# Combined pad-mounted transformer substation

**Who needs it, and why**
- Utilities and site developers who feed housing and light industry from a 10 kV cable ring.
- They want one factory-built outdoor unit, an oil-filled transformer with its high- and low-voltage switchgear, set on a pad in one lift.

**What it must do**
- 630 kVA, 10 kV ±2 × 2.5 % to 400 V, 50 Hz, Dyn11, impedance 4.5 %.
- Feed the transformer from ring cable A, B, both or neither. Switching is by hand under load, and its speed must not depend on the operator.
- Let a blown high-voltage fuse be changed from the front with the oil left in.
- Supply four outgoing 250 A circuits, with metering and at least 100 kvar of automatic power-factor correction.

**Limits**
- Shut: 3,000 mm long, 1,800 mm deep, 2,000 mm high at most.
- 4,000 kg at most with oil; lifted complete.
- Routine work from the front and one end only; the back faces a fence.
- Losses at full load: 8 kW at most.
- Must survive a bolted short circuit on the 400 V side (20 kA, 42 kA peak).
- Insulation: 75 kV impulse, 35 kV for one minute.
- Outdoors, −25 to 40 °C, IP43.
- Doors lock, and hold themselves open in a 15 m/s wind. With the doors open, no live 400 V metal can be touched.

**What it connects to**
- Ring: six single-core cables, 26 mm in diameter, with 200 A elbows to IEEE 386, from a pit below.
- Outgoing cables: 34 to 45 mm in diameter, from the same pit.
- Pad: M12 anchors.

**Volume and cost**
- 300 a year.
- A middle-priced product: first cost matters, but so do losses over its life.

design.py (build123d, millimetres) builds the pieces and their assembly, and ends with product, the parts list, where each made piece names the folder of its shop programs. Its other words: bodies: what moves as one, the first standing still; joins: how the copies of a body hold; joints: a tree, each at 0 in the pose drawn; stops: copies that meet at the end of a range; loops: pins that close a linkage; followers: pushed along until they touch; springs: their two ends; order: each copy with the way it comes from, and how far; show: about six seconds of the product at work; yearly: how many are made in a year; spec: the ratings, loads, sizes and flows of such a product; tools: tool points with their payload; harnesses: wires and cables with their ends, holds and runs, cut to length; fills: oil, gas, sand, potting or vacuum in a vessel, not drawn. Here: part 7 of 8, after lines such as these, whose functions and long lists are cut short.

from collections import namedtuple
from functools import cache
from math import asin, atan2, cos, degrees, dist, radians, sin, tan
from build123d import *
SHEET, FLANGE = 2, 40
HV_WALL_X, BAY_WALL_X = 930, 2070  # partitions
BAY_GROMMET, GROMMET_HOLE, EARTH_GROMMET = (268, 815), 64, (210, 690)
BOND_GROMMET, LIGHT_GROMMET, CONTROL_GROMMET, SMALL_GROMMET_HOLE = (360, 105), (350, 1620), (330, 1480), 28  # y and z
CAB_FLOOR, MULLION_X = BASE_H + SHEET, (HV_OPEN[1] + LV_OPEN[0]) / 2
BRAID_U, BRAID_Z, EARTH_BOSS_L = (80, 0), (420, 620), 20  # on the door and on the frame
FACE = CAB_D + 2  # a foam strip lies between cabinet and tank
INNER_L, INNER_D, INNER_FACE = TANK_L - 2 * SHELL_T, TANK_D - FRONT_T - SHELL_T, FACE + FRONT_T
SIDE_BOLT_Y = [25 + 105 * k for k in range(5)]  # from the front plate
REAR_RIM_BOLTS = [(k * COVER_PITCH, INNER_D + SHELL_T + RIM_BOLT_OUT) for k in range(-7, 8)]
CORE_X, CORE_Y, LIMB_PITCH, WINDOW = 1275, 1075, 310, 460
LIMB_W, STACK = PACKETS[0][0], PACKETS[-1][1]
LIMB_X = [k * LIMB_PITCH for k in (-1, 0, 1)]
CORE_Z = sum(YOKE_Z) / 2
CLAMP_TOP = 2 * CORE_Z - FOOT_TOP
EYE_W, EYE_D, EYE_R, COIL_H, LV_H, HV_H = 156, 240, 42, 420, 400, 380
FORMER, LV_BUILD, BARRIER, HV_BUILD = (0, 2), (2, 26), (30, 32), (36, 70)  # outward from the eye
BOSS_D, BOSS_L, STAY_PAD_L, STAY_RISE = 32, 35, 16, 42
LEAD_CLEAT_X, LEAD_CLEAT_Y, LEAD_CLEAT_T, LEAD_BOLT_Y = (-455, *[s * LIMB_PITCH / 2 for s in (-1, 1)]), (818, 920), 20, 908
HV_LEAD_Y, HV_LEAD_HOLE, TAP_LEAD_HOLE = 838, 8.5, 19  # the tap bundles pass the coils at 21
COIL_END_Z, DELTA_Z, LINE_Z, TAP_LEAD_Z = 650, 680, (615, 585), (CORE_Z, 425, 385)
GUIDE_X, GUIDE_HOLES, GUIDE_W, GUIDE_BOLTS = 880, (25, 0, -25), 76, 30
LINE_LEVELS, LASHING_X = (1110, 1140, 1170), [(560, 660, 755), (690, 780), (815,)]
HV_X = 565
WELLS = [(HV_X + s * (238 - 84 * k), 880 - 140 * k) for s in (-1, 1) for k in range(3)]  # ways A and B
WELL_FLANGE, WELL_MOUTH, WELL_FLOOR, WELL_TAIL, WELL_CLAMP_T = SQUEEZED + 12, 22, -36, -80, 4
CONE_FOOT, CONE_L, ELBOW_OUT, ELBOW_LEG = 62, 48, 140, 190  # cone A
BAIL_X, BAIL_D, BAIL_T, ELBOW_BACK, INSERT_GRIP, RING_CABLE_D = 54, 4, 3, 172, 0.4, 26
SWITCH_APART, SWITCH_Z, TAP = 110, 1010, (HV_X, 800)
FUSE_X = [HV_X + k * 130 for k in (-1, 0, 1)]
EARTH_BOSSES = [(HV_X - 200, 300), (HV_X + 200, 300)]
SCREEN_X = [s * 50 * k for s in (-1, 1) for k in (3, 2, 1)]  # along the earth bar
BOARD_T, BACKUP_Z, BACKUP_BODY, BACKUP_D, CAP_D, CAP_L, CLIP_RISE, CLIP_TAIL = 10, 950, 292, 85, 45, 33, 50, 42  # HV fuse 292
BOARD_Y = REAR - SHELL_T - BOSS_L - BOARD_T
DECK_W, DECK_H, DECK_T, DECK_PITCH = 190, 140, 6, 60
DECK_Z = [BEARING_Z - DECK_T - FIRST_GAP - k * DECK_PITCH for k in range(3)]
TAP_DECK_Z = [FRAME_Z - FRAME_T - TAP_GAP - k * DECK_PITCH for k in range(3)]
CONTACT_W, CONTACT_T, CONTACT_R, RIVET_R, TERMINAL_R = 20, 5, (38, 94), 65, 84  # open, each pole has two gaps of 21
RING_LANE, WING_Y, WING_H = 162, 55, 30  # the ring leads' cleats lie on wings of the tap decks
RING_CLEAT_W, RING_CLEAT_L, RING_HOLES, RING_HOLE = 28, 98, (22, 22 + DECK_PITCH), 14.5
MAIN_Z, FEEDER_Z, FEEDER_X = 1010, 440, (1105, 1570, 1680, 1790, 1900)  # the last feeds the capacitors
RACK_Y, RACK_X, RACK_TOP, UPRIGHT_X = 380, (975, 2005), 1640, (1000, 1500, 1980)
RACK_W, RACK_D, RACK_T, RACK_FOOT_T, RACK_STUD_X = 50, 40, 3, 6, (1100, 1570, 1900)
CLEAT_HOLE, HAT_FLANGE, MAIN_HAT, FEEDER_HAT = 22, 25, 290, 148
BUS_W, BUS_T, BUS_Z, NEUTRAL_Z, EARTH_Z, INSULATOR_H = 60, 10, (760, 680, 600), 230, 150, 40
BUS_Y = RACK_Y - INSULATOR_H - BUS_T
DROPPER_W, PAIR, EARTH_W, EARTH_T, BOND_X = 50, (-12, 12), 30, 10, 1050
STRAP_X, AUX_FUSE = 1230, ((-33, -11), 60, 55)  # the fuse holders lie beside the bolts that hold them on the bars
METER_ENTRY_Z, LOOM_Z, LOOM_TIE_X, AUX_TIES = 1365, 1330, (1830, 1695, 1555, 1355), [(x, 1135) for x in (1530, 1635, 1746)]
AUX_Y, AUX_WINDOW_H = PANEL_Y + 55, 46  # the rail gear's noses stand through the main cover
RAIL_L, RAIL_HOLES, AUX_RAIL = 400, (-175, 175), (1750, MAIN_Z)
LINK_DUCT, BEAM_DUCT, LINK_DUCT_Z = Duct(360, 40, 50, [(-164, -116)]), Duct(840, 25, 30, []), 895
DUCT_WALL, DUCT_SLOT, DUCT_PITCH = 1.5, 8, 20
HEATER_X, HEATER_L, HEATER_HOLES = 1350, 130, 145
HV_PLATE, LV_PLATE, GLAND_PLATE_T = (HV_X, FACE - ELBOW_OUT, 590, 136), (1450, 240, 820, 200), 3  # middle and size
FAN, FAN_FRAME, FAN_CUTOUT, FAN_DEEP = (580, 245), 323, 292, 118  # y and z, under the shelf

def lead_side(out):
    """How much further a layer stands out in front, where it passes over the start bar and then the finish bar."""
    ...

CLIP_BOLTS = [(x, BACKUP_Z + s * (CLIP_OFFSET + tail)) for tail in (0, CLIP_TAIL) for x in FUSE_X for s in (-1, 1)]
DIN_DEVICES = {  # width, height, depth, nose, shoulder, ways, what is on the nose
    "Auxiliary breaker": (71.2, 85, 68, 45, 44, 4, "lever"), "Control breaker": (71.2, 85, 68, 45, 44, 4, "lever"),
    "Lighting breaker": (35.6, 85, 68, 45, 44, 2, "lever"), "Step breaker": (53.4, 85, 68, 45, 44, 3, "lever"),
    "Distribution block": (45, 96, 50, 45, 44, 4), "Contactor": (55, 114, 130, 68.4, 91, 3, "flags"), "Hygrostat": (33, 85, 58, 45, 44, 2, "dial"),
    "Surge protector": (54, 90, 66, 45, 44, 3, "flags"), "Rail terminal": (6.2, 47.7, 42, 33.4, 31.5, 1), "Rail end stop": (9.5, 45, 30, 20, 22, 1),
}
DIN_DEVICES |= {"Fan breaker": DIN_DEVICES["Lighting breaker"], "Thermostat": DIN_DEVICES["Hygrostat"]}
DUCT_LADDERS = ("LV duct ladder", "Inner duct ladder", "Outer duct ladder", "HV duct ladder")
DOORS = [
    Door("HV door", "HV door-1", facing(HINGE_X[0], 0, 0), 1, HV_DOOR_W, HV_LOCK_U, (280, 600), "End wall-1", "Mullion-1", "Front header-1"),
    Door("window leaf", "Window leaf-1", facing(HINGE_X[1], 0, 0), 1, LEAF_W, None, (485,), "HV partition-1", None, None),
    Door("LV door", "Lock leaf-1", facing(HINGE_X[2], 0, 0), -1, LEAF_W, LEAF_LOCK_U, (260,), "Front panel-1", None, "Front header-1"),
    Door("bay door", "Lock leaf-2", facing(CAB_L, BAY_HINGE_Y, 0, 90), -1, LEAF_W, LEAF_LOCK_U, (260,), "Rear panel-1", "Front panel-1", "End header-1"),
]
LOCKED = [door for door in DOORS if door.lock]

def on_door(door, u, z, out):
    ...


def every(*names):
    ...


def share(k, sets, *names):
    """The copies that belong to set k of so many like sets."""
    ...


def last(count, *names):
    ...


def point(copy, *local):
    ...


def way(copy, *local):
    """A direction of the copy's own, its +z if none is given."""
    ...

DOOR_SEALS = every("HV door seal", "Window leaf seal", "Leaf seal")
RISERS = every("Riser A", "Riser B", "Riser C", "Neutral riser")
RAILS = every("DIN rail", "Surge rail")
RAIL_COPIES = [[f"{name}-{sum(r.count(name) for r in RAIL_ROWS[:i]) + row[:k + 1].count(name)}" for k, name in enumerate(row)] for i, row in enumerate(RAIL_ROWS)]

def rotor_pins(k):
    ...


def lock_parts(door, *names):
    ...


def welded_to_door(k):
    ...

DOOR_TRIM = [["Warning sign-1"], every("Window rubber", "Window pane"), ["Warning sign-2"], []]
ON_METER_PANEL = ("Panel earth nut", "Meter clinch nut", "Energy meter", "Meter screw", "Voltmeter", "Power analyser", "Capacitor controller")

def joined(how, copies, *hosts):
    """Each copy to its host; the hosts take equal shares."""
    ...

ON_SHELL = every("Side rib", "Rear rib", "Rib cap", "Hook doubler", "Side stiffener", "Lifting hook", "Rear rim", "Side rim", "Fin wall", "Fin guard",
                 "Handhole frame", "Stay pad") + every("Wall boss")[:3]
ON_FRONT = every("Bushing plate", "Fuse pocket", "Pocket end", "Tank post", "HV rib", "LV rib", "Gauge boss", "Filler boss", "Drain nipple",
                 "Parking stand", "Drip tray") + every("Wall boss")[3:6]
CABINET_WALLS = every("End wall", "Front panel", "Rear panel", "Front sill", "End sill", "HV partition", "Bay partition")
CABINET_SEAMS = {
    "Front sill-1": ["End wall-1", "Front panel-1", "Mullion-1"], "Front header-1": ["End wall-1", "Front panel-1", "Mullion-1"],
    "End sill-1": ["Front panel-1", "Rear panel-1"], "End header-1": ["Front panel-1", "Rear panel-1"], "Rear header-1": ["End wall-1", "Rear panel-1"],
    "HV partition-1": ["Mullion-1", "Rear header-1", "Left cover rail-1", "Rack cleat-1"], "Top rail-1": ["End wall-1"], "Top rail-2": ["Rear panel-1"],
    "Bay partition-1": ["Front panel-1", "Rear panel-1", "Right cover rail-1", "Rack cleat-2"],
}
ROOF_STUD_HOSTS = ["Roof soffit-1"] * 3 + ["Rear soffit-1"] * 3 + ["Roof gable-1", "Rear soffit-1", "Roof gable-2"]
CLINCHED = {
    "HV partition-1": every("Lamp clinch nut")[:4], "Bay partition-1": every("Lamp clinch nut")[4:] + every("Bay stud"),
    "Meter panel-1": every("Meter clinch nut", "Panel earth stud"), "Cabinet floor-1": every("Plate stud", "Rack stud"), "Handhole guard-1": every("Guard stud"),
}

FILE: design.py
JOINS = [
    # MAG welds: the tank's are continuous and oil-tight, the cabinet's stitched and ground; studs are gun-welded
    *[[rail, host, "weld"] for rail in every("Base end rail", "Base cross rail") for host in every("Base long rail")],
    *joined("weld", every("Base nut"), *["Base long rail-1"] * 3, "Base end rail-2", *["Base long rail-2"] * 2),
    *[[skid, host, "weld"] for skid in every("Tank skid") for host in ("Base long rail-2", "Tank rear rail-1", "Tank floor-1")],
    *joined("weld", every("Floor pin", "Tank shell", "Tank front", "Tank rear rail"), "Tank floor-1"),
    *joined("weld", ON_SHELL + every("Tank front", "Front rim"), "Tank shell-1"),  # the fin wall also round each port
    *joined("weld", ON_FRONT + every("Wall boss")[6:] + every("Front rim", "Well stud", "Side rib", "Hook doubler"), "Tank front-1"),
    *joined("weld", every("Gasket stop", "Side gasket stop"), *every("Front rim", "Rear rim", "Side rim")),
    *joined("weld", every("Pocket end"), "Fuse pocket-1"),
    *joined("weld", every("Rib cap"), *every("Rear rib")),
    *joined("weld", every("Side rim"), "Rear rim-1"),
    *joined("weld", every("Fin stay", "Fin tie"), "Fin wall-1"),  # the stays by spots
    *[[tie, guard, "weld"] for tie in every("Fin tie") for guard in every("Fin guard")],
    *joined("weld", every("Rear skirt", "Side skirt", "Cover lug"), "Tank cover-1"),
    *joined("weld", CABINET_WALLS + every("Stay post"), "Cabinet floor-1"),
    *joined("weld", every("Stay post"), *["Front sill-1"] * 3, "End sill-1"),
    *[[copy, other, "weld"] for copy, others in CABINET_SEAMS.items() for other in others],
    *joined("weld", every("Earth boss")[4:], *[door.earth for door in DOORS]),
    *joined("weld", every("Cam keeper"), *[door.jamb for door in DOORS if door.jamb]),
    *joined("weld", every("Door switch bracket"), *[door.header for door in LOCKED]),
    *[join for k, roof in enumerate(every("Roof")) for join in joined("weld", [f"Roof gable-{k + 1}", *every("Roof soffit", "Rear soffit"), *every("Roof rib")[k:k + 2]], roof)],
    ["Roof-1", "Roof-2", "weld"],
    *joined("weld", every("Roof stud"), *ROOF_STUD_HOSTS),
    *[join for k, door in enumerate(DOORS) for join in joined("weld", welded_to_door(k), door.leaf)],
    *[[upright, host, "weld"] for upright in every("Rack upright") for host in ("Rack foot-1", "Rack beam-1")],
    *joined("weld", every("Core lug"), "Yoke clamp-3", "Yoke clamp-4"),
    *joined("weld", every("Clamp gusset"), *every("Yoke clamp")),
    *joined("weld", every("Beam cheek"), *every("End beam")),
    *joined("weld", every("End beam")[::2], *every("End beam")[1::2]),
    # TIG welds in the switches, and from the foil to its bars
    *joined("weld", every("Shaft gland"), *every("Switch frame")),
    *joined("weld", every("Switch post"), *every("Switch frame")),
    *joined("weld", every("Switch crank") + ["Rotor hub-3"], *every("Operating shaft")),
    *joined("weld", every("Toggle pin", "Arm pin", "Kicker hub"), *every("Switch crank", "Drive arm", "Kicker")),
    *joined("weld", every("Rotor hub")[:2], *every("Drive arm")),
    *joined("weld", every("Handle stop"), *every("Switch index plate", "Tap index plate")),
    *[join for lead in ("Start lead", "Finish lead") for join in joined("weld", every(lead), *every("LV winding"))],
    # Brazed by torch with silver filler
    *joined("solder", every("Start lead"), "Star bar-1"),
    *joined("solder", every("Stem nut")[4:], *every("Bushing stem")),
    *joined("solder", every("Riser braid", "Neutral braid"), *RISERS),
    *joined("solder", every("Arcing horn"), *every("Fixed contact")),
    *joined("solder", every("Arcing tip"), *every("Moving contact")[::2]),
    *joined("solder", every("Contact fingers"), *every("Holder contact")),  # soft solder, so that they keep their temper
    # The coils' resin-dotted paper bonds their layers in the drying oven
    *joined("glue", every("Coil former"), *every("LV winding")),
    *joined("glue", every("LV end ring"), *every("LV winding")),
    *[join for ladder, winding in zip(DUCT_LADDERS, ("LV", "LV", "HV", "HV")) for join in joined("glue", every(ladder), *every(f"{winding} winding"))],
    *[join for ladder in DUCT_LADDERS[1:3] for join in joined("glue", every(ladder), *every("Coil barrier"))],
    *joined("glue", every("HV end ring"), *every("HV winding")),
    *joined("glue", every("Coil block"), *every("HV end ring")),
    *joined("glue", every("Phase barrier"), *every("HV winding"), "HV winding-1"),
    *joined("glue", every("Limb packer"), *every("Coil former")),
    *joined("glue", every("Foot pad"), *every("Core foot")),
    *joined("glue", every("Clamp liner"), *every("Yoke clamp")),
    *joined("glue", every("Clamp liner"), *every("Yoke")),  # laid on the core's varnish, which cures in the drying oven
    *[[yoke, limb, "glue"] for yoke in every("Yoke") for limb in every("Outer limb", "Centre limb")],  # the laps are laced, clamped and varnished
    *joined("glue", every("Switch tie rod", "Tap tie rod"), *every("Switch post")),  # epoxy in the threads
    *joined("glue", every("Rotor bush"), *every("Bearing plate")),
    *[[cleat, deck, "glue"] for cleat in every("Ring cleat") for deck in every("Tap deck")[1:]],
    *joined("glue", every("Tap pin"), "Tap shaft-1"),
    *joined("glue", every("Tap pin"), *every("Tap sleeve")),
    *joined("glue", every("Holder collar"), *every("Fuse holder")),  # hot-cured epoxy
    ["Drain valve-1", "Drain nipple-1", "glue"],  # anaerobic thread sealant
    *joined("glue", DOOR_SEALS, *[door.leaf for door in DOORS]),
    *joined("glue", every("Warning sign"), "HV door-1", "Lock leaf-1"),
    *joined("glue", every("HV insect screen", "Bay insect screen"), "End wall-1", "Front panel-1", "Rear panel-1"),  # polyurethane sealant
    *joined("glue", every("Eave screen"), "Rear soffit-1"),
    ["Tank seal-1", "Tank front-1", "glue"],
    *joined("glue", every("Link duct", "Beam duct"), "Auxiliary carrier-1", "Rack beam-1"),
    *joined("overmould", every("Bushing well"), *every("Well conductor")),
    *joined("press", every("Elbow"), *every("Bushing insert")),
    *joined("clamp", every("Elbow bail"), *every("Elbow")),
    *joined("clamp", every("Elbow bail"), *every("Well clamp")),
    *[join for k, shaft in enumerate(every("Rotor shaft", "Tap shaft")) for join in joined("press", rotor_pins(k), shaft)],
    *joined("press", every("Tap contact"), *every("Tap deck")),
    *joined("press", every("Latch pin"), *every("Carrier stem")),
    *[join for sheet, nuts in CLINCHED.items() for join in joined("press", nuts, sheet)],
    *joined("clamp", every("Fuse clip"), *every("Backup fuse")),
    *joined("clamp", every("Rail end stop"), *RAILS),
    *[join for row, rail in zip(RAIL_COPIES, RAILS) for join in joined("snap", row[1:-1], rail)],
    *joined("snap", every("Voltmeter", "Power analyser", "Capacitor controller"), "Meter panel-1"),
    ["Filter fan-1", "Bay partition-1", "snap"],
]


# ---- Order of assembly

ABOVE, BELOW, FRONT, BACK, LEFT, RIGHT = [0, 0, 1], [0, 0, -1], [0, -1, 0], [0, 1, 0], [-1, 0, 0], [1, 0, 0]
CLEAR = 1800


def put(copies, side=None, **more):
    return {"put": [copies] if isinstance(copies, str) else copies, **({"from": side, "travel": CLEAR} if side else {}), **more}


def in_turn(copies, side):
    return [put(copy, side) for copy in copies]


def times(side, length):
    return [v * length for v in side]


UP_AND_OUT = times(ABOVE, CLEAR)


def fit(*batches, local=(0, 0, 1), travel=CLEAR, then=()):
    """Screws, nuts and the like go in along their own axes; a batch is a piece's name or a list of copies."""
    steps = []
    for batch in batches:
        ways = {}
        for copy in every(batch) if isinstance(batch, str) else batch:
            ways.setdefault(tuple(way(copy, *local)), []).append(copy)
        steps += [put(copies, path=[times(side, travel), *then]) if then else put(copies, list(side), travel=travel) for side, copies in ways.items()]
    return steps


def from_inside(copies, travel, reach):
    """Under a flange: down into the room, across by reach along the copy's own y, and home along its axis."""
    return [put(copy, path=[way(copy, 0, 0, travel), way(copy, 0, reach, 0), UP_AND_OUT]) for copy in copies]


def group(name, first, *steps):
    return {"group": name, "steps": [put(first), *steps]}


def unit_group(name, first, *steps, side=None, **more):
    """Built aside, and then put in."""
    return [group(name, first, *steps), put(f"@{name}", side, **more)]


def clinched(sheet, side):
    nuts, pins = ([copy for copy in CLINCHED[sheet] if word in copy] for word in ("nut", "stud"))
    return unit_group(f"{sheet[:-2]}, clinched", sheet, *fit(nuts), *fit(pins, local=(0, 0, -1)), side=side)


def tank_steps():
    return [
        put("Base long rail-1"), put(every("Base end rail", "Base cross rail"), BACK), put("Base long rail-2", BACK), put(every("Tank skid"), BACK),
        *from_inside(every("Base nut"), 20, -60), put("Tank rear rail-1", BACK), put("Tank floor-1", ABOVE), *fit("Floor pin"), put("Tank shell-1", ABOVE),
        *fit(every("Wall boss")[:3], "Stay pad", "Side stiffener", "Handhole frame"), *fit("Lifting hook", local=(1, 0, 0)), put(every("Side rib", "Hook doubler"), FRONT),
        *unit_group("cooling bank", "Fin wall-1", put(every("Fin stay"), FRONT), put(every("Fin tie"), BACK), side=BACK), put(every("Rib cap"), BACK), put(every("Rear rib"), BACK),
        *fit("Fin guard", local=(-1, 0, 0)), *unit_group("front plate", "Tank front-1", *fit("Well stud", local=(0, 0, -1)), side=FRONT),
        put("Front rim-1", ABOVE), put(every("Side rim"), ABOVE), put("Rear rim-1", ABOVE), put(every("Gasket stop", "Side gasket stop"), ABOVE),
        *fit(every("Wall boss")[6:], travel=60, then=[UP_AND_OUT]), *in_turn(ON_FRONT, FRONT),
    ]


def bushing_steps():
    steps = fit("Well gasket")
    for k in range(len(WELLS)):
        steps += unit_group(f"well {k + 1}", f"Well conductor-{k + 1}", put(f"Bushing well-{k + 1}", FRONT), *fit([f"Well terminal nut-{k + 1}"]), side=FRONT)
    outer, inner = (lambda name: every(name)[:4]), (lambda name: every(name)[4:8])
    stems = [step for k, collar in enumerate(inner("Stem nut")) for step in unit_group(
        f"stem {k + 1}", f"Bushing stem-{k + 1}", *fit([collar]), put(f"Stem washer-{k + 1}", FRONT), path=[times(BACK, 170), UP_AND_OUT])]
    return steps + [
        *fit("Well clamp", "Well clamp nut", outer("Bushing gasket"), "Outer porcelain"), *fit(inner("Bushing gasket"), travel=100), put(every("Inner porcelain"), BACK, travel=100),
        *stems, *fit("Stem seal", "Stem cap", outer("Stem nut")),
        *fit("Spade", "Pinch screw", "Level gauge"), *fit("Level gauge nut", travel=40),
    ]


def switch_steps():
    into_tank = [times(BACK, 85), UP_AND_OUT]
    stack = []
    for k in range(3):
        stack += [put(share(0, 1, "Tap spacer") if k == 0 else share(5 + k, 8, "Deck spacer"), BACK), put(f"Tap sleeve-{k + 1}", BACK), put(f"Tap pin-{k + 1}", ABOVE),
                  put(f"Tap spring-{k + 1}", BACK), *unit_group(f"tap bridge {k + 1}", f"Tap bridge-{k + 1}", *fit([f"Bridge heel-{k + 1}"]), side=BACK),
                  *unit_group(f"tap deck {k + 1}", f"Tap deck-{k + 1}", *fit(share(k, 3, "Tap contact"), share(k, 3, "Tap nut")), side=BACK)]
    steps = unit_group(
        "tap changer", "Switch frame-3", put("Shaft gland-3", FRONT),
        *unit_group("tap spindle", "Operating shaft-3", put("Rotor hub-3", BACK), put("Tap shaft-1", BACK), put("Rotor pin-5", ABOVE),
                    put("Tap thrust washer-1", FRONT), put(share(2, 3, "Shaft O-ring"), FRONT), side=BACK),
        put(share(2, 3, "Switch post"), BACK), *stack, put("Tap sleeve-4", BACK), put("Tap pin-4", ABOVE), *fit("Tap tie rod"), put(every("Ring cleat"), BACK),
        put("Gland gasket-3", FRONT), path=into_tank)
    for k, name in enumerate(("switch A", "switch B")):
        sleeves, plates, pins, stack = share(k, 2, "Rotor sleeve"), share(k, 2, "Bearing plate"), rotor_pins(k), []
        bushed = [unit_group(f"{name} {end} bearing", plate, put(bush, BACK), side=BACK) for end, plate, bush in zip(("front", "rear"), plates, share(k, 2, "Rotor bush"))]
        for sleeve, pole in zip(sleeves, range(3 * k, 3 * k + 3)):
            spring, near, far, spacer = share(pole, 6, "Contact spring", "Moving contact", "Blade spacer")
            contacts = [step for n in (2 * pole + 1, 2 * pole + 2) for step in unit_group(f"fixed contact {n}", f"Fixed contact-{n}", put(f"Arcing horn-{n}", FRONT), side=FRONT)]
            stack += [*in_turn([sleeve, spring], BACK), *unit_group(f"tipped blade {pole + 1}", near, put(share(pole, 6, "Arcing tip"), FRONT), side=BACK), put(spacer, BACK),
                      *unit_group(f"switch deck {pole + 1}", f"Switch deck-{pole + 1}", *contacts, *fit(share(pole, 6, "Contact rivet")), side=BACK),
                      put(far, BACK), put(share(pole, 8, "Deck spacer"), BACK)]
        steps += unit_group(
            name, f"Switch frame-{k + 1}", put(f"Shaft gland-{k + 1}", FRONT),
            *unit_group(f"{name} crank", f"Operating shaft-{k + 1}", *in_turn([f"Switch crank-{k + 1}", f"Toggle pin-{k + 1}"], BACK), put(share(k, 3, "Shaft O-ring"), FRONT), side=BACK),
            put(share(k, 3, "Switch post"), BACK), *unit_group(f"{name} kicker", f"Kicker-{k + 1}", put(f"Kicker hub-{k + 1}", BACK), side=BACK), put(f"Toggle spring-{k + 1}", BACK),
            *unit_group(f"{name} arm", f"Drive arm-{k + 1}", put(f"Arm pin-{k + 1}", FRONT), *in_turn([f"Rotor hub-{k + 1}", f"Rotor shaft-{k + 1}"], BACK), *bushed[0], put(pins[0], ABOVE), side=BACK),
            put(share(k, 2, "Switch spacer"), BACK), *stack, *bushed[1], put(f"Rotor end bush-{k + 1}", BACK),
            put(pins[1], ABOVE), *fit(share(k, 2, "Switch tie rod")), put(f"Gland gasket-{k + 1}", FRONT), path=into_tank)
    for k, plate in enumerate(every("Switch index plate", "Tap index plate")):
        steps += unit_group(f"index plate {k + 1}", plate, *fit(share(k, 3, "Handle stop")), side=FRONT)
    steps += fit("Gland nut", "Operating handle", "Handle bolt", "Tap locking screw")
    steps += [put(every("Switch link"), ABOVE, turn={"at": point("Switch link-1"), "axis": BACK, "angle": 90})]
    for column, aside in ((0, -25), (4, 25), (1, SWITCH_APART - TERMINAL_R), (3, TERMINAL_R - SWITCH_APART), (2, 1)):
        for name, travel in (("Contact bolt", 31), ("Contact nut", 26)):
            steps += fit(every(name)[column::5], travel=travel, then=[times(RIGHT, aside), UP_AND_OUT])
    return steps


def board_steps():
    return [*unit_group("backup fuses", "Fuse board-1", *fit("Fuse clip", "Clip bolt", "Clip nut"), put(every("Backup fuse"), FRONT), path=[times(FRONT, 20), UP_AND_OUT]),
            *fit("Board bolt", travel=124, then=[UP_AND_OUT])]

def fuse_steps():
    steps = [put("Line board-1", path=[times(BACK, 20), UP_AND_OUT]), *fit("Line board bolt", travel=40, then=[UP_AND_OUT]), *fit("Holder gasket")]
    for tube, collar, phase in zip(every("Fuse holder"), every("Holder collar"), "ABC"):
        steps += unit_group(f"fuse holder {phase}", tube, *fit([collar]), side=way(tube))
    steps += fit("Holder nut", travel=327, then=[way("Fuse holder-1", 0, 100, 0), UP_AND_OUT])
    for k in reversed(range(6)):
        contact, fingers, bush, screw = share(k, 6, "Holder contact", "Contact fingers", "Holder terminal", "Holder screw")
        steps += [*unit_group(f"fuse contact {k + 1}", contact, *fit([fingers], local=(0, 0, -1)), side=way(contact)), *fit([bush], [screw], travel=30)]
    for k, phase in enumerate("ABC"):
        rod, *rest = share(k, 3, "Carrier rod", "Carrier stem", "Carrier stopper", "Carrier cap")
        steps += unit_group(f"fuse carrier {phase}", rod, *fit(*[[copy] for copy in rest]), *fit([f"Bayonet fuse-{k + 1}"], local=(0, 0, -1)), side=way(rod))
    return steps + fit("Carrier latch", local=(0, -1, 0), travel=60, then=[times(FRONT, CLEAR)]) + fit("Latch pin", travel=45, then=[times(FRONT, CLEAR)])


def active_steps():
    """The active part goes into the bare tank, clear of its walls; it is moved over its pins just above them."""
    coils = []
    for k, phase in enumerate("ABC"):
        own = lambda name: share(k, 3, name)
        wound = lambda *names: [put(own(name), in_place="wound") for name in names]
        blocks = [put(share(2 * k + end, 6, "Coil block"), side) for end, side in enumerate((BELOW, ABOVE))]
        coils += unit_group(
            f"coil {phase}", own("Coil former"), put(own("Start lead"), FRONT), *wound("LV winding", "LV end ring", "LV duct ladder"), put(own("Finish lead"), FRONT),
            *wound("Inner duct ladder", "Coil barrier", "Outer duct ladder", "HV winding", "HV end ring", "HV duct ladder"),
            *blocks, *fit(every("Phase barrier")[k::3], local=(1, 0, 0)), side=ABOVE)
    beams = [step for k, side in enumerate((LEFT, RIGHT)) for step in unit_group(
        f"end beam {k + 1}", f"End beam-{2 * k + 1}", put(f"End beam-{2 * k + 2}", ABOVE), put(share(k, 2, "Beam cheek"), ABOVE), side=side)]
    clamps = []
    for k, clamp in enumerate(every("Yoke clamp")):
        lugs = [put(share(k - 2, 2, "Core lug"), ABOVE)] if k > 1 else []
        clamps.append(unit_group(f"clamp {k + 1}", clamp, put(share(k, 4, "Clamp gusset"), way(clamp, 0, 1, 0)), *lugs, side=ABOVE if lugs else way(clamp, 0, 1, 0)))
    return [
        *unit_group(
            "active part", "Yoke-1", put(every("Outer limb", "Centre limb"), ABOVE), *fit(share(0, 2, "Clamp liner"), local=(0, 1, 0)), *clamps[0], *clamps[1],
            put(every("Foot pad"), BELOW), put(every("Core foot"), BELOW),
            *[step for k, side in enumerate((FRONT, BACK)) for step in fit(every("Foot bolt")[k::2], travel=40, then=[times(side, CLEAR)])], *fit("Foot nut", travel=40),
            *coils, put(every("Limb packer"), ABOVE), *beams, *fit(share(0, 2, "Yoke stud"), share(0, 2, "Yoke nut")),
            put("Yoke-2", ABOVE), put(share(1, 2, "Clamp liner"), ABOVE), *clamps[2], *clamps[3],
            put(share(1, 2, "Yoke stud"), BACK), *fit(share(1, 2, "Yoke nut"), "Core tie rod", "Core tie nut"), put(every("Lead cleat"), FRONT),
            *fit("Lead cleat bolt", travel=26, then=[times(FRONT, CLEAR)]), *fit("Lead cleat stud", travel=36, then=[times(FRONT, CLEAR)]), put("Star bar-1", ABOVE),
            put(every("Lead guide"), FRONT), *fit("Lead guide bolt", travel=26, then=[times(FRONT, CLEAR)]), *fit("Lead brace", "Brace bolt"),
            path=[times(ABOVE, 70), times(LEFT, 25), times(FRONT, 12), UP_AND_OUT]),
        put(every("Core stay"), path=[times(FRONT, 5), UP_AND_OUT]), *fit("Core stay bolt", "Stay pad bolt", travel=40),
        *fit(every("Core stay nut")[0::2], travel=20, then=[times(FRONT, 98), UP_AND_OUT]),
        *fit(every("Core stay nut")[1::2], travel=20, then=[times(BACK, 50), times(LEFT, 60), UP_AND_OUT]),
    ]


def closing_steps():
    bolts, rear, side = every("Rim bolt"), len(REAR_RIM_BOLTS), len(SIDE_BOLT_Y)
    rim_bolts = [step for row, out in ((bolts[:rear], BACK), (bolts[rear:-side], LEFT), (bolts[-side:], RIGHT)) for step in fit(row, travel=50, then=[times(out, CLEAR)])]
    risers = [step for k, braid in enumerate(every("Riser braid", "Neutral braid"))
              for step in unit_group(f"riser {k + 1}", RISERS[k], put(braid, BACK), path=[times(BACK, 32), UP_AND_OUT])]
    return [
        *risers, *fit("Stem lock nut", travel=100),
        *fit(every("Riser bolt")[:4], travel=32, then=[times(LEFT, 65), UP_AND_OUT]), *fit(every("Riser bolt")[4:], travel=32, then=[times(RIGHT, 50), UP_AND_OUT]),
        *fit("Riser nut", travel=22, then=[UP_AND_OUT]),
        *fit("Handhole gasket", "Handhole cover", "Handhole bolt"),
        *unit_group("guard", "Handhole guard-1", *fit("Guard stud", local=(0, 0, -1), travel=30, then=[times(RIGHT, CLEAR)]), path=[times(BACK, 22), times(LEFT, CLEAR)]),
        *fit("Guard nut"), put("Cover gasket-1", ABOVE),
        *unit_group("cover", "Tank cover-1", *fit("Cover lug"), put(every("Side skirt"), BELOW), put("Rear skirt-1", BELOW), side=ABOVE),
        *rim_bolts, *fit("Cover bolt", "Thermometer", "Pressure gauge", "Relief valve"), put(every("Drain valve", "Drain lever"), FRONT),
        *fit("Screw plug", "HV earth bar", "Earth bolt", "Screen bolt", "Bushing insert", "Tank seal"),
    ]


def cabinet_steps():
    return [
        *unit_group(
            "cabinet", "Cabinet floor-1", *fit(CLINCHED["Cabinet floor-1"], local=(0, 0, -1)), *fit("Stay post"),
            *in_turn(every("Front sill", "End sill", "End wall", "Front panel", "Rear panel", "Mullion"), ABOVE), *fit("Cam keeper", travel=60),
            *[step for sheet in every("HV partition", "Bay partition") for step in clinched(sheet, ABOVE)], put(every("Left cover rail", "Right cover rail"), ABOVE),
            *fit(every("Earth boss")[4:], travel=60), put(every("Rack cleat"), ABOVE), put(every("Front header", "End header", "Rear header", "Top rail"), ABOVE),
            *fit("Door switch bracket", local=(0, 0, -1), travel=60), *fit("HV insect screen", "Bay insect screen", travel=60, then=[times(RIGHT, 20), UP_AND_OUT]),
            *fit("HV gland plate", "LV gland plate", "Plate nut", "HV cable grommet", "LV cable gland", "LV gland locknut"),
            path=[times(FRONT, 100), times(ABOVE, 20), times(FRONT, CLEAR)]),
        *fit("Tank bolt", "Bay grommet", "Small grommet", every("Braid bolt")[4:], travel=40), *from_inside(every("Stay post bolt", "Floor bolt"), 40, 80),
        *fit("Earth grommet"), *fit("Partition bolt", travel=40, then=[times(FRONT, 230), UP_AND_OUT]), put(every("Elbow"), FRONT),
        put(every("Elbow bail"), path=[times(ABOVE, 14), times(FRONT, CLEAR)]),
    ]


def rail_steps(k):
    rail = RAILS[k]
    left, *devices, right = RAIL_COPIES[k]
    return [*fit([rail], share(k, len(RAILS), "Rail screw")), put(left, way(rail, -1, 0, 0)), *in_turn(devices, way(rail)), put(right, way(rail, 1, 0, 0))]


def lv_steps():
    bars = lambda name: every(*[f"{name} {phase}" for phase in "ABC"])
    over_sill = [times(ABOVE, 40), times(FRONT, CLEAR)]
    breakers = [every("Main breaker", "Main breaker pads", "Main breaker toggle")]
    breakers += [share(k, len(FEEDER_X), "Feeder breaker", "Feeder breaker pads", "Feeder breaker toggle") for k in range(len(FEEDER_X))]
    incoming = [step for k in (1, 0, 2) for step in unit_group(
        f"incomer {k + 1}", bars("Incoming bar")[k], put(f"Current transformer-{k + 1}", BACK), *fit(share(k, 3, "Transformer screw")),
        path=[times(ABOVE, 140), times(FRONT, CLEAR)])]
    return [
        *unit_group(
            "LV rack", "Rack foot-1", put(every("Rack upright"), ABOVE), put("Rack beam-1", ABOVE),
            *fit("Main carrier", "Auxiliary carrier", "Feeder carrier", "LV earth bar", every("Rack bolt")[:-4], "Earth bar bolt", "Bond bolt", "Busbar insulator"),
            put("Earth link-1", FRONT), *fit(bars("Busbar"), "Neutral bar", "Auxiliary fuse", every("Busbar bolt")[:-1]), *rail_steps(0), *rail_steps(3),
            *[put(breaker, FRONT) for breaker in breakers], *fit("Breaker screw", "Heater", "Heater screw", "Link duct", "Beam duct"),
            put(bars("Main dropper") + bars("Feeder dropper"), FRONT), *fit(every("Main terminal screw")[3:], "Feeder terminal screw", "Dropper screw"),
            *fit("Neutral insulator nut"), put("Neutral drop-1", BACK), *fit(last(1, "Busbar bolt"), "Bar bolt"), *fit("Bar nut", travel=35),
            *fit("Bar support", travel=100, then=[times(FRONT, CLEAR)]), *fit("Support bolt", travel=30, then=[times(BACK, CLEAR)]), *incoming, *fit(every("Main terminal screw")[:3]),
            put(every("Spade braid"), ABOVE), *fit("Support screw", travel=40, then=[times(FRONT, CLEAR)]), *fit("Link screw"), side=ABOVE),
        *fit("Rack foot nut", "Cleat bolt", "Cleat nut", travel=30), *fit("Spade bolt", "Spade nut", travel=50),
        put("Earth strap-1", path=[times(ABOVE, 150), times(FRONT, CLEAR)]), *fit("Strap bolt", travel=150, then=over_sill), *fit("Strap nut", "Strap screw", travel=50),
        put("Meter shield-1", path=[times(FRONT, 1), times(RIGHT, 50), times(FRONT, CLEAR)]), *fit(last(4, "Rack bolt"), travel=40, then=[times(RIGHT, 50), times(FRONT, CLEAR)]),
        *fit("Filter fan", travel=FAN_DEEP + 40, then=[times(FRONT, 100), UP_AND_OUT]),
        *fit("Capacitor shelf", travel=60, then=[UP_AND_OUT]), *fit(every("Bay nut")[4:], "Capacitor"), *fit("Capacitor nut", travel=40, then=[times(RIGHT, CLEAR)]),
        *unit_group("capacitor panel", "Bay carrier-1", *rail_steps(1), *rail_steps(2), side=RIGHT), *fit(every("Bay nut")[:4]), *fit("Lamp", "Lamp screw", travel=40),
        *unit_group("meters", "Meter panel-1", *fit("Panel earth stud", local=(0, 0, -1)), *[put(last(2, "Hinge frame half", "Hinge door half")[k::2], RIGHT) for k in (0, 1)],
                    *fit(last(2, "Hinge screw"), travel=25), put(every("Panel latch", "Panel latch insert"), FRONT), *fit("Panel latch nut", *ON_METER_PANEL),
                    path=[times(FRONT, 30), UP_AND_OUT]),
        *fit("Panel latch cam", local=(0, 0, -1), travel=30, then=[UP_AND_OUT]), *fit(last(1, "Cam bolt"), last(4, "Hinge nut"), travel=30, then=[UP_AND_OUT]),
        put("Feeder cover-1", path=[times(FRONT, 1), times(ABOVE, 14), times(FRONT, 40), times(ABOVE, 100), times(FRONT, CLEAR)]),
        put("Top cover-1", ABOVE), *fit(every("Panel bolt")[8:], "Main cover"), *fit(every("Panel bolt")[:8], travel=30, then=over_sill),
    ]


def door_steps():
    steps = []
    for k, door in enumerate(DOORS):
        outside, inside, own = way(door.leaf), way(door.leaf, 0, 0, -1), lambda *names: lock_parts(door, *names)
        away, off_the_jamb = [times(outside, CLEAR)], way(door.leaf, door.hand * (60 if door.lock else -60), 0, 0)
        hinges = [put(share(h, 12, "Hinge frame half", "Hinge door half"), way(door.leaf, -door.hand, 0, 0)) for h in range(3 * k, 3 * k + 3)]
        lock = [put(own("Lock case", "Lock spindle", "Lock handle"), outside), put(own("Lock clamp"), inside), *fit(own("Lock screw"))] if door.lock else []
        if door.lock:
            steps += [put(own("Door switch", "Door switch plunger"), BELOW, travel=60), *fit(own("Door switch screw"), travel=60, then=away)]
        steps += [
            *fit(share(k, 4, "Door stay"), share(k, 4, "Stay washer"), share(k, 4, "Stay post screw"), travel=20, then=away),
            *unit_group(door.name, door.leaf, put(welded_to_door(k), inside), *hinges, *fit(share(k, 4, "Hinge screw"), share(k, 8, "Braid bolt"), travel=25),
                        put(DOOR_SEALS[k], inside), *in_turn(DOOR_TRIM[k], outside), *lock, side=outside),
            *fit(every("Hinge nut")[6 * k:6 * k + 6], travel=45, then=[off_the_jamb, UP_AND_OUT]),
            *fit(share(k, 4, "Stay pivot screw"), travel=20, then=[times(inside, 45), UP_AND_OUT]),
        ]
        if door.lock:
            steps += [
                *unit_group(f"{door.name} rods", own("Lock cam"), *fit(own("Lower lock rod", "Upper lock rod"), own("Rod pivot screw")), path=[times(inside, 44), UP_AND_OUT]),
                *fit(own("Cam bolt", "Rod guide screw"), travel=20, then=[times(ABOVE, 30), times(inside, 40), UP_AND_OUT]),
            ]
    roof = unit_group("roof", "Roof-1", put("Roof-2", RIGHT), put(every("Roof rib", "Roof gable"), BELOW), put("Roof soffit-1", BELOW),
                      *unit_group("vent", "Rear soffit-1", put(every("Eave screen"), ABOVE), side=BELOW), *fit("Roof stud"), side=ABOVE)
    return steps + roof + fit("Roof nut", travel=25)  # the nuts are reached through the open doors and meter panel


# ---- Wiring
#
# 10 kV ring, 200 A: site cables 95 mm2, elbows, wells, ring leads 70 mm2, switches A and B, and their links.
#   A through-fault may reach 10 kA for 0.17 s, the rating of a 200 A well.
# 10 kV tee-off, 36.4 A: links, backup fuses, bayonet fuses, and the coils in delta, on leads of 16 mm2; the taps, 21 A, on 10 mm2.
#   Each lead in the oil is stranded copper, lapped with kraft paper, in a crepe-paper sleeve. The core is earthed once.
# 400/230 V, 909 A: foil coils in star, risers, bushings, main breaker, busbars and five feeders, on bars; feeders 1 to 4 are cabled on site.
# 400 V, 173 A, from feeder 5: 120 mm2 to the distribution blocks; 16 mm2 through each step's breaker and contactor to its capacitor, 43 A.
# The surge protector has its own fuses: 16 mm2 from each busbar, and to the neutral bar beside its earth link, 0.5 m in all at most.
# 400/230 V, 25 A, from three fuses on the busbars: 6 mm2 to the auxiliary breaker, and on to the fan, lighting and control breakers.
# 230 V, 2 A, from the fan breaker: 1.5 mm2 through the thermostat to the filter fan, 60 W.
# 400/230 V, 6 A, from the control breaker: 1.5 mm2 to the energy meter, voltmeter, analyser and controller, whose relays feed the contactors' coils.
#   The controller's supply and its relays' common pass the bay's door switch. One loom crosses the meter panel's hinge.
# 230 V, 6 A, from the lighting breaker: 1.5 mm2 through each room's door switch to its lamp, and through the hygrostat to the heater, 100 W,
#   whose neutral comes back over rail terminal 5.
# 5 A from the current transformers: 2.5 mm2 through the test terminals, which short them for a meter change, then energy meter, analyser and (L3) controller, and back to their earthed star point S2.
# Earth: screens and tank to the HV bar; 70 mm2 from there to the site's electrode, and to the LV bar;
#   straps of 200 mm2 from the tank to the LV bar, and on to the neutral; 6 mm2 to each door and the meter panel.

FREE_LENGTHS = {  # of the runs that hang free, from hold to hold
    "Ring cable A1": [678], "Ring cable A2": [538], "Ring cable A3": [398],
    "Ring cable B1": [678], "Ring cable B2": [538], "Ring cable B3": [398],
    "Door bond 1": [260], "Door bond 2": [260], "Door bond 3": [260], "Door bond 4": [260],
    **{f"Screen earth {side}{k + 1}": [length] for side in "AB" for k, length in enumerate((660, 510, 370))},  # an elbow comes 150 forward, and to its stand, still earthed
    "Step link 1": [96], "Step link 2": [96], "Step link 3": [96], "Step link 4": [96],
}
HARNESSES, PHASES, COLOURS = [], ("L1", "L2", "L3", "N"), ("brown", "black", "grey", "blue")
CREPE, SLEEVE = "brown sleeve", "grey sleeve"
SCREEN_BIGHT, PANEL_LOOP = ((650, 300), (645, 210), (675, 180)), 430
RING_LEAD, HV_LEAD, TAP_LEAD = (f"{mm2} mm2 brown paper-lapped flex" for mm2 in (70, 16, 10))
RING_AMPS, HV_AMPS, COIL_AMPS, STEP_AMPS = 200, 36.4, 21, 43.3
COIL_FRONT = CORE_Y - EYE_D / 2 - HV_BUILD[1] - lead_side(HV_BUILD[1])


def harness(name, after, places, runs, cover=None, bare=(), ducted=None, loops=(), **conductors):
    """places: the ends and holds. A run lists their names and the points between them; unless it hangs free, it is dressed along them and cut to its way.
    bare: runs without the cover. ducted: a duct and the run in it. loops: free runs over a hinge, with their lengths."""
    lengths = iter(FREE_LENGTHS.get(name, ()))
    via = lambda run: [item for stop in run[:-1] for item in ([stop, next(lengths, 0)] if isinstance(stop, str) else [list(stop)])] + [run[-1]]
    lay = lambda run: {"via": via(run), "dressed": name not in FREE_LENGTHS}
    ends = {key: place for key, place in places.items() if "out" in place}
    laid = [lay(run) | {"in": duct} for duct, run in (ducted or {}).items()] + [lay(run) | ({"cover": cover} if cover else {}) for run in runs] + [lay(run) for run in bare]
    laid += [{"via": loop, "cover": "grey spiral"} for loop in loops]
    HARNESSES.append({"name": name, "after": after, "ends": ends, "holds": {key: place for key, place in places.items() if key not in ends}, **conductors, "runs": laid})


def stations(*stops):
    """The places and the run of an unbranched way."""
    run = [f"p{k + 1}" if isinstance(stop, dict) else stop for k, stop in enumerate(stops)]
    return {key: stop for key, stop in zip(run, stops) if isinstance(key, str)}, run


def cores(mm2, amps, start, end, *nets):
    """Single wires between two rows of terminals; each is its net and its two pins."""
    colour = lambda net: "white" if net == "S2" else next((shade for mark, shade in zip("123N", COLOURS) if mark in net), "brown")
    return [[net, f"{start}.{a}", f"{end}.{b}", f"{mm2} mm2 {colour(net)}", amps] for net, a, b in nets]


def lead(name, after, net, wire, amps, *stops, cover=None):
    """One wire from end to end, through the holds and points between them."""
    places, run = stations(*stops)
    harness(name, after, places, [run], cover, wires=[[net, f"{run[0]}.1", f"{run[-1]}.1", wire, amps]])


def lug(copy, d, out, **more):
    """A ring lug under a nut or a bolt's head."""
    rim = [at + along * d / 2 for at, along in zip(point(copy), out)]
    return {"on": copy, "by": f"ring M{d}", "at": rim, "out": out, "row": way(copy), **more}


def ferrules(copy, at, out, pitch, row=(1, 0, 0)):
    """A row of screw terminals, in the copy's own coordinates."""
    return {"on": copy, "by": "ferrule", "at": point(copy, *at), "out": way(copy, *out), "row": way(copy, *row), "pitch": pitch}


def poles(copy, side, pitch=17.8, x=0, depth=22):
    """The terminals on top of a rail device (side 1) or under it (-1)."""
    return ferrules(copy, (x, side * DIN_DEVICES[copy.rsplit("-", 1)[0]][1] / 2, depth), (0, side, 0), pitch)


def brazed(coil, x, z, across, rise=0, **more):
    return {"on": f"HV winding-{coil + 1}", "by": "solder", "at": [CORE_X + LIMB_X[coil] + x, COIL_FRONT - 4, z], "out": [across, -0.3, rise], **more}


def fork(at, along, **held):
    return {"at": list(at), "along": along, **held}


def tie(copy, at, along):
    return fork(at, along, tie=copy)


def mount(copy, at, along):
    return fork(at, along, by="tape", on=copy)


def in_cleat(k, z):
    return fork((CORE_X + LEAD_CLEAT_X[k], HV_LEAD_Y, z), RIGHT, by=f"Lead cleat-{k + 1}")


def wire_switches():
    for k, (x, z) in enumerate(WELLS):
        side, pole = (-1, 1)[k // 3], k % 3
        terminal_nut, well_y = f"Contact nut-{5 * pole + 3 + 2 * side}", FACE - WELL_TAIL
        y, inboard, outboard = FACE - TAP_DECK_Z[1] + RING_HOLES[pole - 1], HV_X + side * RING_LANE, HV_X + side * 270
        lug_y = FACE - DECK_Z[pole] - CONTACT_T - 11
        cleats = [fork(point(cleat, 0, RING_HOLES[pole - 1], LEAD_CLEAT_T / 2), ABOVE, by=cleat) for cleat in share(k // 3, 2, "Ring cleat")[2 - pole:]]
        cleated = [(inboard, y, z + 65), *cleats, (inboard, y, 928), (outboard, y, 940)]
        lead(f"Ring lead {'AB'[k // 3]}{pole + 1}", "Contact nut-3", f"Way {'AB'[k // 3]} {PHASES[pole]}", RING_LEAD, RING_AMPS,
             lug(f"Well terminal nut-{k + 1}", 10, ABOVE), (x, well_y + 8, z + 65), *(cleated if pole else []), (outboard, lug_y, SWITCH_Z),
             lug(terminal_nut, 8, [side, 0, 0], fitted_in_place=True), cover=CREPE)
    for k, (x, lane) in enumerate(zip(FUSE_X, (470, 520, 600))):
        link, screw, edge = f"Contact nut-{5 * k + 3}", f"Holder screw-{2 * k + 2}", SWITCH_Z - DECK_H / 2 - 4.5
        y, (_, screw_y, screw_z), tail_y = point(link)[1] - 5, point(screw), BOARD_Y - 10
        lead(f"Fuse feed {k + 1}", "Contact nut-3", f"Tee {PHASES[k]}", HV_LEAD, HV_AMPS, lug(link, 8, BELOW), (HV_X, y, 915), (lane, y + 35, 925),
             mount(f"Bearing plate-{2 if lane < HV_X else 4}", (lane, FACE - DECK_Z[2] + DECK_PITCH + 3, edge), BACK), (lane, 1140, edge),
             (x - 60, 1170, CLIP_BOLTS[6][1]), (x - 60, tail_y, CLIP_BOLTS[6][1]), lug(f"Clip bolt-{2 * k + 7}", 8, LEFT), cover=CREPE)
        lead(f"Fuse link {k + 1}", "Holder screw-1", f"Fuses {PHASES[k]}", HV_LEAD, HV_AMPS, lug(f"Clip bolt-{2 * k + 8}", 8, LEFT), (x - 60, tail_y, CLIP_BOLTS[7][1]),
             (x - 60, screw_y + 80, screw_z + 5), (x - 60, screw_y + 5, screw_z + 5), lug(screw, 6, LEFT), cover=CREPE)


def wire_coils():
    """The leads are brazed and cleated on the bench; after tanking only their lugs are bolted on, from the rim and through the handhole."""
    bench, tanked, board_y = "Brace bolt-1", {"after": "Holder screw-1"}, INNER_FACE + BOSS_L + BOARD_T + 4.5
    for k, x in enumerate(FUSE_X):
        screw, drop, z, level = f"Holder screw-{2 * k + 1}", GUIDE_X + GUIDE_HOLES[k], (COIL_END_Z, *LINE_Z)[k], LINE_LEVELS[k]
        lashings = [mount("Line board-1", (at, board_y, level), RIGHT) | tanked for at in LASHING_X[k]]
        guides = [fork(point(guide, GUIDE_HOLES[k], HV_LEAD_Y - LEAD_BOLT_Y, LEAD_CLEAT_T / 2), BELOW, by=guide) for guide in every("Lead guide")]
        along = [(GUIDE_X + 90, HV_LEAD_Y, z), *[in_cleat(c + 1, z) for c in range(k)]] if k else []
        lead(f"Line lead {k + 1}", bench, f"HV {PHASES[k]}", HV_LEAD, HV_AMPS, lug(screw, 6, RIGHT, **tanked), point(screw, 60, 0, 5), (x + 62, board_y + 40, level),
             (x + 95, board_y, level), *lashings, (LASHING_X[k][-1] + 25, board_y, level), (drop, HV_LEAD_Y, level),
             *guides, (drop, HV_LEAD_Y, z), *along, brazed(k, -20, COIL_END_Z - 10, -1), cover=CREPE)
    for k in (0, 1):
        lead(f"Delta lead {k + 1}", bench, f"HV {PHASES[k + 1]}", HV_LEAD, COIL_AMPS,
             brazed(k, 20, COIL_END_Z, 1), in_cleat(k + 1, COIL_END_Z), brazed(k + 1, -20, COIL_END_Z, -1), cover=CREPE)
    lead("Delta lead 3", bench, "HV L1", HV_LEAD, COIL_AMPS, brazed(0, -20, COIL_END_Z, 1, 1), (CORE_X + LIMB_X[0] + 20, HV_LEAD_Y, DELTA_Z),
         in_cleat(1, DELTA_Z), in_cleat(2, DELTA_Z), (CORE_X + LIMB_X[2] - 20, HV_LEAD_Y, DELTA_Z), brazed(2, 20, COIL_END_Z, -1, 1), cover=CREPE)
    for k, z in enumerate(TAP_LEAD_Z):
        nuts = share(k, 3, "Tap nut")
        y, under = point(nuts[0])[1] + 12, TAP[1] - 100
        cleats = {f"cleat{c + 1}": in_cleat(c, max(z, TAP_LEAD_Z[1]) if c == 2 else z) for c in range(k + 1)}
        places = {f"tap{t + 1}": lug(nut, 8, RIGHT if t < 3 else LEFT, **tanked) for t, nut in enumerate(nuts)} | cleats
        places |= {"both": fork((HV_X, y, under - 50), BELOW), "coil": brazed(k, 30, CORE_Z, -1, row=ABOVE, pitch=10)}
        runs = [["both", (HV_X, y, z), (750, HV_LEAD_Y, z), *cleats, (CORE_X + LIMB_X[k] - 60, HV_LEAD_Y - 10, CORE_Z), "coil"]]
        for side, name, taps in ((1, "right", (1, 2, 3)), (-1, "left", (4, 5, 6))):
            places[name] = fork((HV_X + side * 100, y, TAP[1] - 14), [side, 0, -0.4])
            runs += [*[[f"tap{t}", name] for t in taps], [name, (HV_X + side * 130, y, TAP[1] - 45), (HV_X + side * 100, y, under), (HV_X + side * 20, y, under), "both"]]
        harness(f"Tap leads {k + 1}", bench, places, runs, CREPE,
                wires=[[f"Tap {k + 1}{'abcdef'[t]}", f"tap{t + 1}.1", f"coil.{t + 1}", TAP_LEAD, COIL_AMPS] for t in range(6)])
    tab = {"on": "Yoke-2", "by": "solder", "at": point("Yoke-2", 160, -70, -LIMB_W / 2), "out": ABOVE}  # to a copper strip between the sheets
    lead("Core earth", "Riser nut-1", "PE", "16 mm2 green-yellow", 0, tab, (1115, 960, CLAMP_TOP + 55), (1100, 925, CLAMP_TOP + 15), lug("Core stay bolt-1", 12, RIGHT))


def wire_hv_room():
    for k, (x, z) in enumerate(WELLS):
        elbow, insert, label = f"Elbow-{k + 1}", f"Bushing insert-{k + 1}", f"{'AB'[k // 3]}{k % 3 + 1}"
        # The conductor is crimped into a lug, which the elbow's probe is screwed into
        places = {"elbow": {"on": elbow, "by": "screw", "at": point(elbow, 0, -ELBOW_LEG, ELBOW_OUT), "out": BELOW, "fitted_in_place": True},
                  "trench": {"by": "open", "at": [x, HV_PLATE[1], 10], "out": ABOVE}}
        # The cable slides through its grommet when the elbow is pulled and parked; its slack lies in the pit
        harness(f"Ring cable {label}", elbow, places, [list(places)],
                cables=[{"kind": "1x95 screened XLPE cable 8.7/15 kV", "d": RING_CABLE_D, "from": "elbow", "to": "trench", "amps": RING_AMPS}])
        screen = {"on": elbow, "by": "lead", "at": point(elbow, 0, 15 - ELBOW_LEG, ELBOW_OUT - 19), "out": BACK}
        lead(f"Screen earth {label}", elbow, "PE", "16 mm2 green-yellow", 0, screen, point(elbow, 0, -15 - ELBOW_LEG, 84),
             *[(HV_X + SCREEN_X[k], *at) for at in SCREEN_BIGHT], lug(f"Screen bolt-{k + 1}", 8, BELOW))
        drain, nut = {"on": insert, "by": "lead", "at": point(insert, 0, -33, 36), "out": BELOW}, lug(f"Well clamp nut-{3 * k + 3 - k // 3}", 10, BELOW)
        lead(f"Insert drain {label}", insert, "PE", "2.5 mm2 green-yellow", 0, drain, moved(drain, z=z - 76), moved(nut, z=z - 76), nut)
    (y, z), lane, floor = BOND_GROMMET, HV_WALL_X - 55, CAB_FLOOR + 7
    lead("Main bond", "Cleat nut-1", "PE", "70 mm2 green-yellow", 0, lug("Earth bolt-2", 12, RIGHT), (lane, 700, EARTH_BOSSES[1][1]), (lane, 660, floor),
         *[mount("Cabinet floor-1", (lane, along, floor), FRONT) for along in (590, 450)], (lane, y, z), (HV_WALL_X + 30, y, z), (BOND_X, y + 8, z - 25), lug("Bond bolt-1", 8, BELOW))
    lead("Station earth", "Elbow-1", "PE", "70 mm2 green-yellow", 0, lug("Earth bolt-1", 12, LEFT), (*EARTH_GROMMET, EARTH_BOSSES[0][1]),
         fork(point("Earth grommet-1", 0, 0, SHEET / 2), BELOW, by="Earth grommet-1"), {"by": "open", "at": [*EARTH_GROMMET, 10], "out": ABOVE})
    for k, door in enumerate(DOORS):
        lead(f"Door bond {k + 1}", f"Braid bolt-{k + 5}", "PE", "6 mm2 green-yellow flex", 0,
             lug(f"Braid bolt-{k + 1}", 6, ABOVE), tuple(on_door(door, BRAID_U[0], sum(BRAID_Z) / 2, -50).position), lug(f"Braid bolt-{k + 5}", 6, BELOW))


def chain(net, wire, amps, *pins):
    """A wire that loops from pin to pin, with twin ferrules."""
    return [[net, a, b, wire, amps] for a, b in zip(pins, pins[1:])]


def on_carrier(k, bundle):
    x, z = AUX_TIES[k]
    return tie("Auxiliary carrier-1", (x, AUX_Y - bundle / 2, z), ABOVE)


def moved(place, x=None, y=None, z=None):
    """A point in line with an end or a hold."""
    return tuple(own if new is None else new for own, new in zip(place["at"], (x, y, z)))


def beyond(end, reach, along, shift=0):
    """A fork in front of a row of terminals."""
    return fork([round(at + out * reach + way * shift, 1) for at, out, way in zip(end["at"], end["out"], along)], along)


def into_duct(end, lane):
    """From a terminal down through the nearest slot of the link duct, to a lane in it."""
    x, y, z = end["at"]
    slot_x, top = AUX_RAIL[0] + DUCT_PITCH * round((x - AUX_RAIL[0]) / DUCT_PITCH), LINK_DUCT_Z + LINK_DUCT.w / 2
    return [(slot_x, y, top + 12), (slot_x, y, lane)]


def wire_auxiliaries():
    fitted, lane, y, over = "Spade nut-1", RACK_X[1] + 30, BUS_Y - 10, AUX_TIES[0][1]
    places = {f"bar{k + 1}": ferrules(fuse, (AUX_FUSE[0][1], 0, 22), (1, 0, 0), 6, (0, 1, 0)) for k, fuse in enumerate(every("Auxiliary fuse"))}
    places["bar4"] = lug("Busbar bolt-12", 8, RIGHT)
    places |= {f"fork{k + 1}": fork((lane, y, z + 45), ABOVE) for k, z in enumerate(BUS_Z)}
    places |= {name: mount("Bay partition-1", (BAY_WALL_X - off, y, z), ABOVE) for name, off, z in (("low", 3, FEEDER_Z), ("high", 6.5, 960))}
    places |= {"carrier": mount("Auxiliary carrier-1", (UPRIGHT_X[2] - 20, AUX_Y - 6.5, over), LEFT), "breaker": poles("Auxiliary breaker-1", 1)}
    trunk = ["bar4", moved(places["low"], z=NEUTRAL_Z), "low", moved(places["low"], z=500), (lane, y, 560), "fork3", "fork2", "fork1", (lane, y, 850), moved(places["high"], z=910),
             "high", moved(places["high"], z=over), moved(places["carrier"], x=BAY_WALL_X - 6.5), "carrier", moved(places["breaker"], z=over), "breaker"]
    harness("Auxiliary supply", fitted, places, [trunk, *[[f"bar{k}", f"fork{k}"] for k in (1, 2, 3)]], SLEEVE,
            wires=[[PHASES[k], f"bar{k + 1}.1", f"breaker.{k + 1}", f"6 mm2 {COLOURS[k]} silicone", 12] for k in range(4)])

    for k, phase in enumerate(PHASES):
        lane, depth = LINK_DUCT_Z - 8, 12 + 6 * k
        pole = lambda copy, place: poles(copy, -1, x=17.8 * place, depth=depth)
        ends = {"breaker": pole("Auxiliary breaker-1", k - 1.5),
                **({"fan": pole("Fan breaker-1", k - 2.5), "light": pole("Lighting breaker-1", k - 2.5)} if k > 1 else {}), "control": pole("Control breaker-1", k - 1.5)}
        drops = {name: into_duct(end, lane) for name, end in ends.items()}
        taps = list(ends)[1:-1]
        forks = {f"{name} fork": fork((drops[name][1][0] + 22, *drops[name][1][1:]), LEFT) for name in taps}
        harness(f"Auxiliary link {phase}", "Beam duct-1", ends | forks, [[f"{name} fork", *drops[name][::-1], name] for name in taps],
                ducted={"Link duct-1": ["breaker", *drops["breaker"], *forks, *drops["control"][::-1], "control"]},
                wires=chain(f"Aux {phase}", f"6 mm2 {COLOURS[k]}", 12, *[f"{name}.1" for name in ends]))

    screws = last(4, "Dropper screw")
    for k, z in enumerate(BUS_Z):
        start, end = lug(screws[k], 8, BELOW), poles("Surge protector-1", 1, x=18 * (k - 1), depth=12)
        lead(f"Surge lead {PHASES[k]}", "Beam duct-1", PHASES[k], f"16 mm2 {COLOURS[k]} silicone", 0, start, moved(start, y=BUS_Y - 4, z=z - 50), moved(end, z=FEEDER_Z + 85), end,
             cover=SLEEVE)
    start, end = poles("Surge protector-1", -1, depth=12), lug(screws[3], 8, ABOVE)
    lead("Surge earth", "Beam duct-1", "PEN", "16 mm2 green-yellow", 0, start, moved(start, z=FEEDER_Z - 85), moved(end, y=BUS_Y - 4, z=NEUTRAL_Z + 55), end)


def wire_heater():
    fitted, depth = "Beam duct-1", 38
    for name, net, colour, pole, end, top in (("live", "Light L", "brown", -8.9, poles("Hygrostat-1", 1, depth=depth), 1075),
                                              ("neutral", "Light N", "blue", 8.9, poles("Rail terminal-5", 1, depth=30), 1085)):
        start = poles("Lighting breaker-1", 1, x=pole, depth=depth)
        lead(f"Heater {name}", fitted, net, f"1.5 mm2 {colour}", 0.5, start, moved(start, z=top), moved(start, x=end["at"][0], z=top), end)
    places = {"hygrostat": poles("Hygrostat-1", -1, depth=depth), "terminal": poles("Rail terminal-5", -1, depth=30),
              "heater": ferrules("Heater-1", (HEATER_L / 2, 0, 15), (1, 0, 0), 6, (0, 1, 0))}
    x, front, back, y = UPRIGHT_X[1] - RACK_W / 2 - 3, places["hygrostat"]["at"][1], RACK_Y + RACK_D / 2, places["heater"]["at"][1]
    lane = LINK_DUCT_Z - LINK_DUCT.w / 2 + DUCT_WALL + 3
    places |= {"duct": mount("Link duct-1", (AUX_RAIL[0] - LINK_DUCT.length / 2 + 8, front, lane), LEFT)}
    uprights = {f"upright{k + 1}": mount("Rack upright-2", (x, back, z), BELOW) for k, z in enumerate((790, 690, 590))}
    behind_bars = ["duct", (x, front, lane), (x, front, 822), (x, back, 822), *uprights, (x, back, 545), (x, y, 545), (x, y, FEEDER_Z), "heater"]
    harness("Heater", fitted, places | uprights, [behind_bars], SLEEVE, [["terminal", moved(places["terminal"], y=front, z=lane), "duct"]],
            {"Link duct-1": ["hygrostat", *into_duct(places["hygrostat"], lane), "duct"]},
            wires=[["Heater L", "hygrostat.1", "heater.1", "1.5 mm2 brown", 0.5], ["Light N", "terminal.1", "heater.2", "1.5 mm2 blue", 0.5]])

def wire_fan():
    places = {"breaker": poles("Fan breaker-1", 1), "thermostat": poles("Thermostat-1", 1, 16.5), "fan": ferrules("Filter fan-1", (0, FAN_CUTOUT / 2 - 6, -45), (0, 1, 0), 6)}
    places["fork"] = fork(moved(places["breaker"], x=places["breaker"]["at"][0] - 17, z=1115), ABOVE)
    level, wall, lane, down = MAIN_Z + MAIN_HAT / 2 + 4, BAY_WALL_X - 4, AUX_Y + 30, FAN[0] - 30
    holds = {"carrier": mount("Auxiliary carrier-1", (UPRIGHT_X[2] - 80, lane, level), RIGHT), "wall": mount("Bay partition-1", (wall, RACK_Y, level), BACK)}
    drop = {f"wall{k + 1}": mount("Bay partition-1", (wall, down, z), BELOW) for k, z in enumerate((1100, 900, 700, 530))}
    trunk = ["fork", moved(places["fork"], z=level + 6), moved(places["fork"], y=lane, z=level + 6), "carrier", (wall, lane, level), "wall", (wall, down, level), *drop,
             (wall, down, 500), moved(places["fan"], z=440), "fan"]
    harness("Fan", "Filter fan-1", places | holds | drop, [trunk], SLEEVE, [["breaker", "fork"], ["thermostat", "fork"]],
            wires=cores(1.5, 0.4, "breaker", "thermostat", ("Fan L", 1, 1)) + cores(1.5, 0.4, "thermostat", "fan", ("Fan on", 2, 1)) + cores(1.5, 0.4, "breaker", "fan", ("Fan N", 2, 2)))
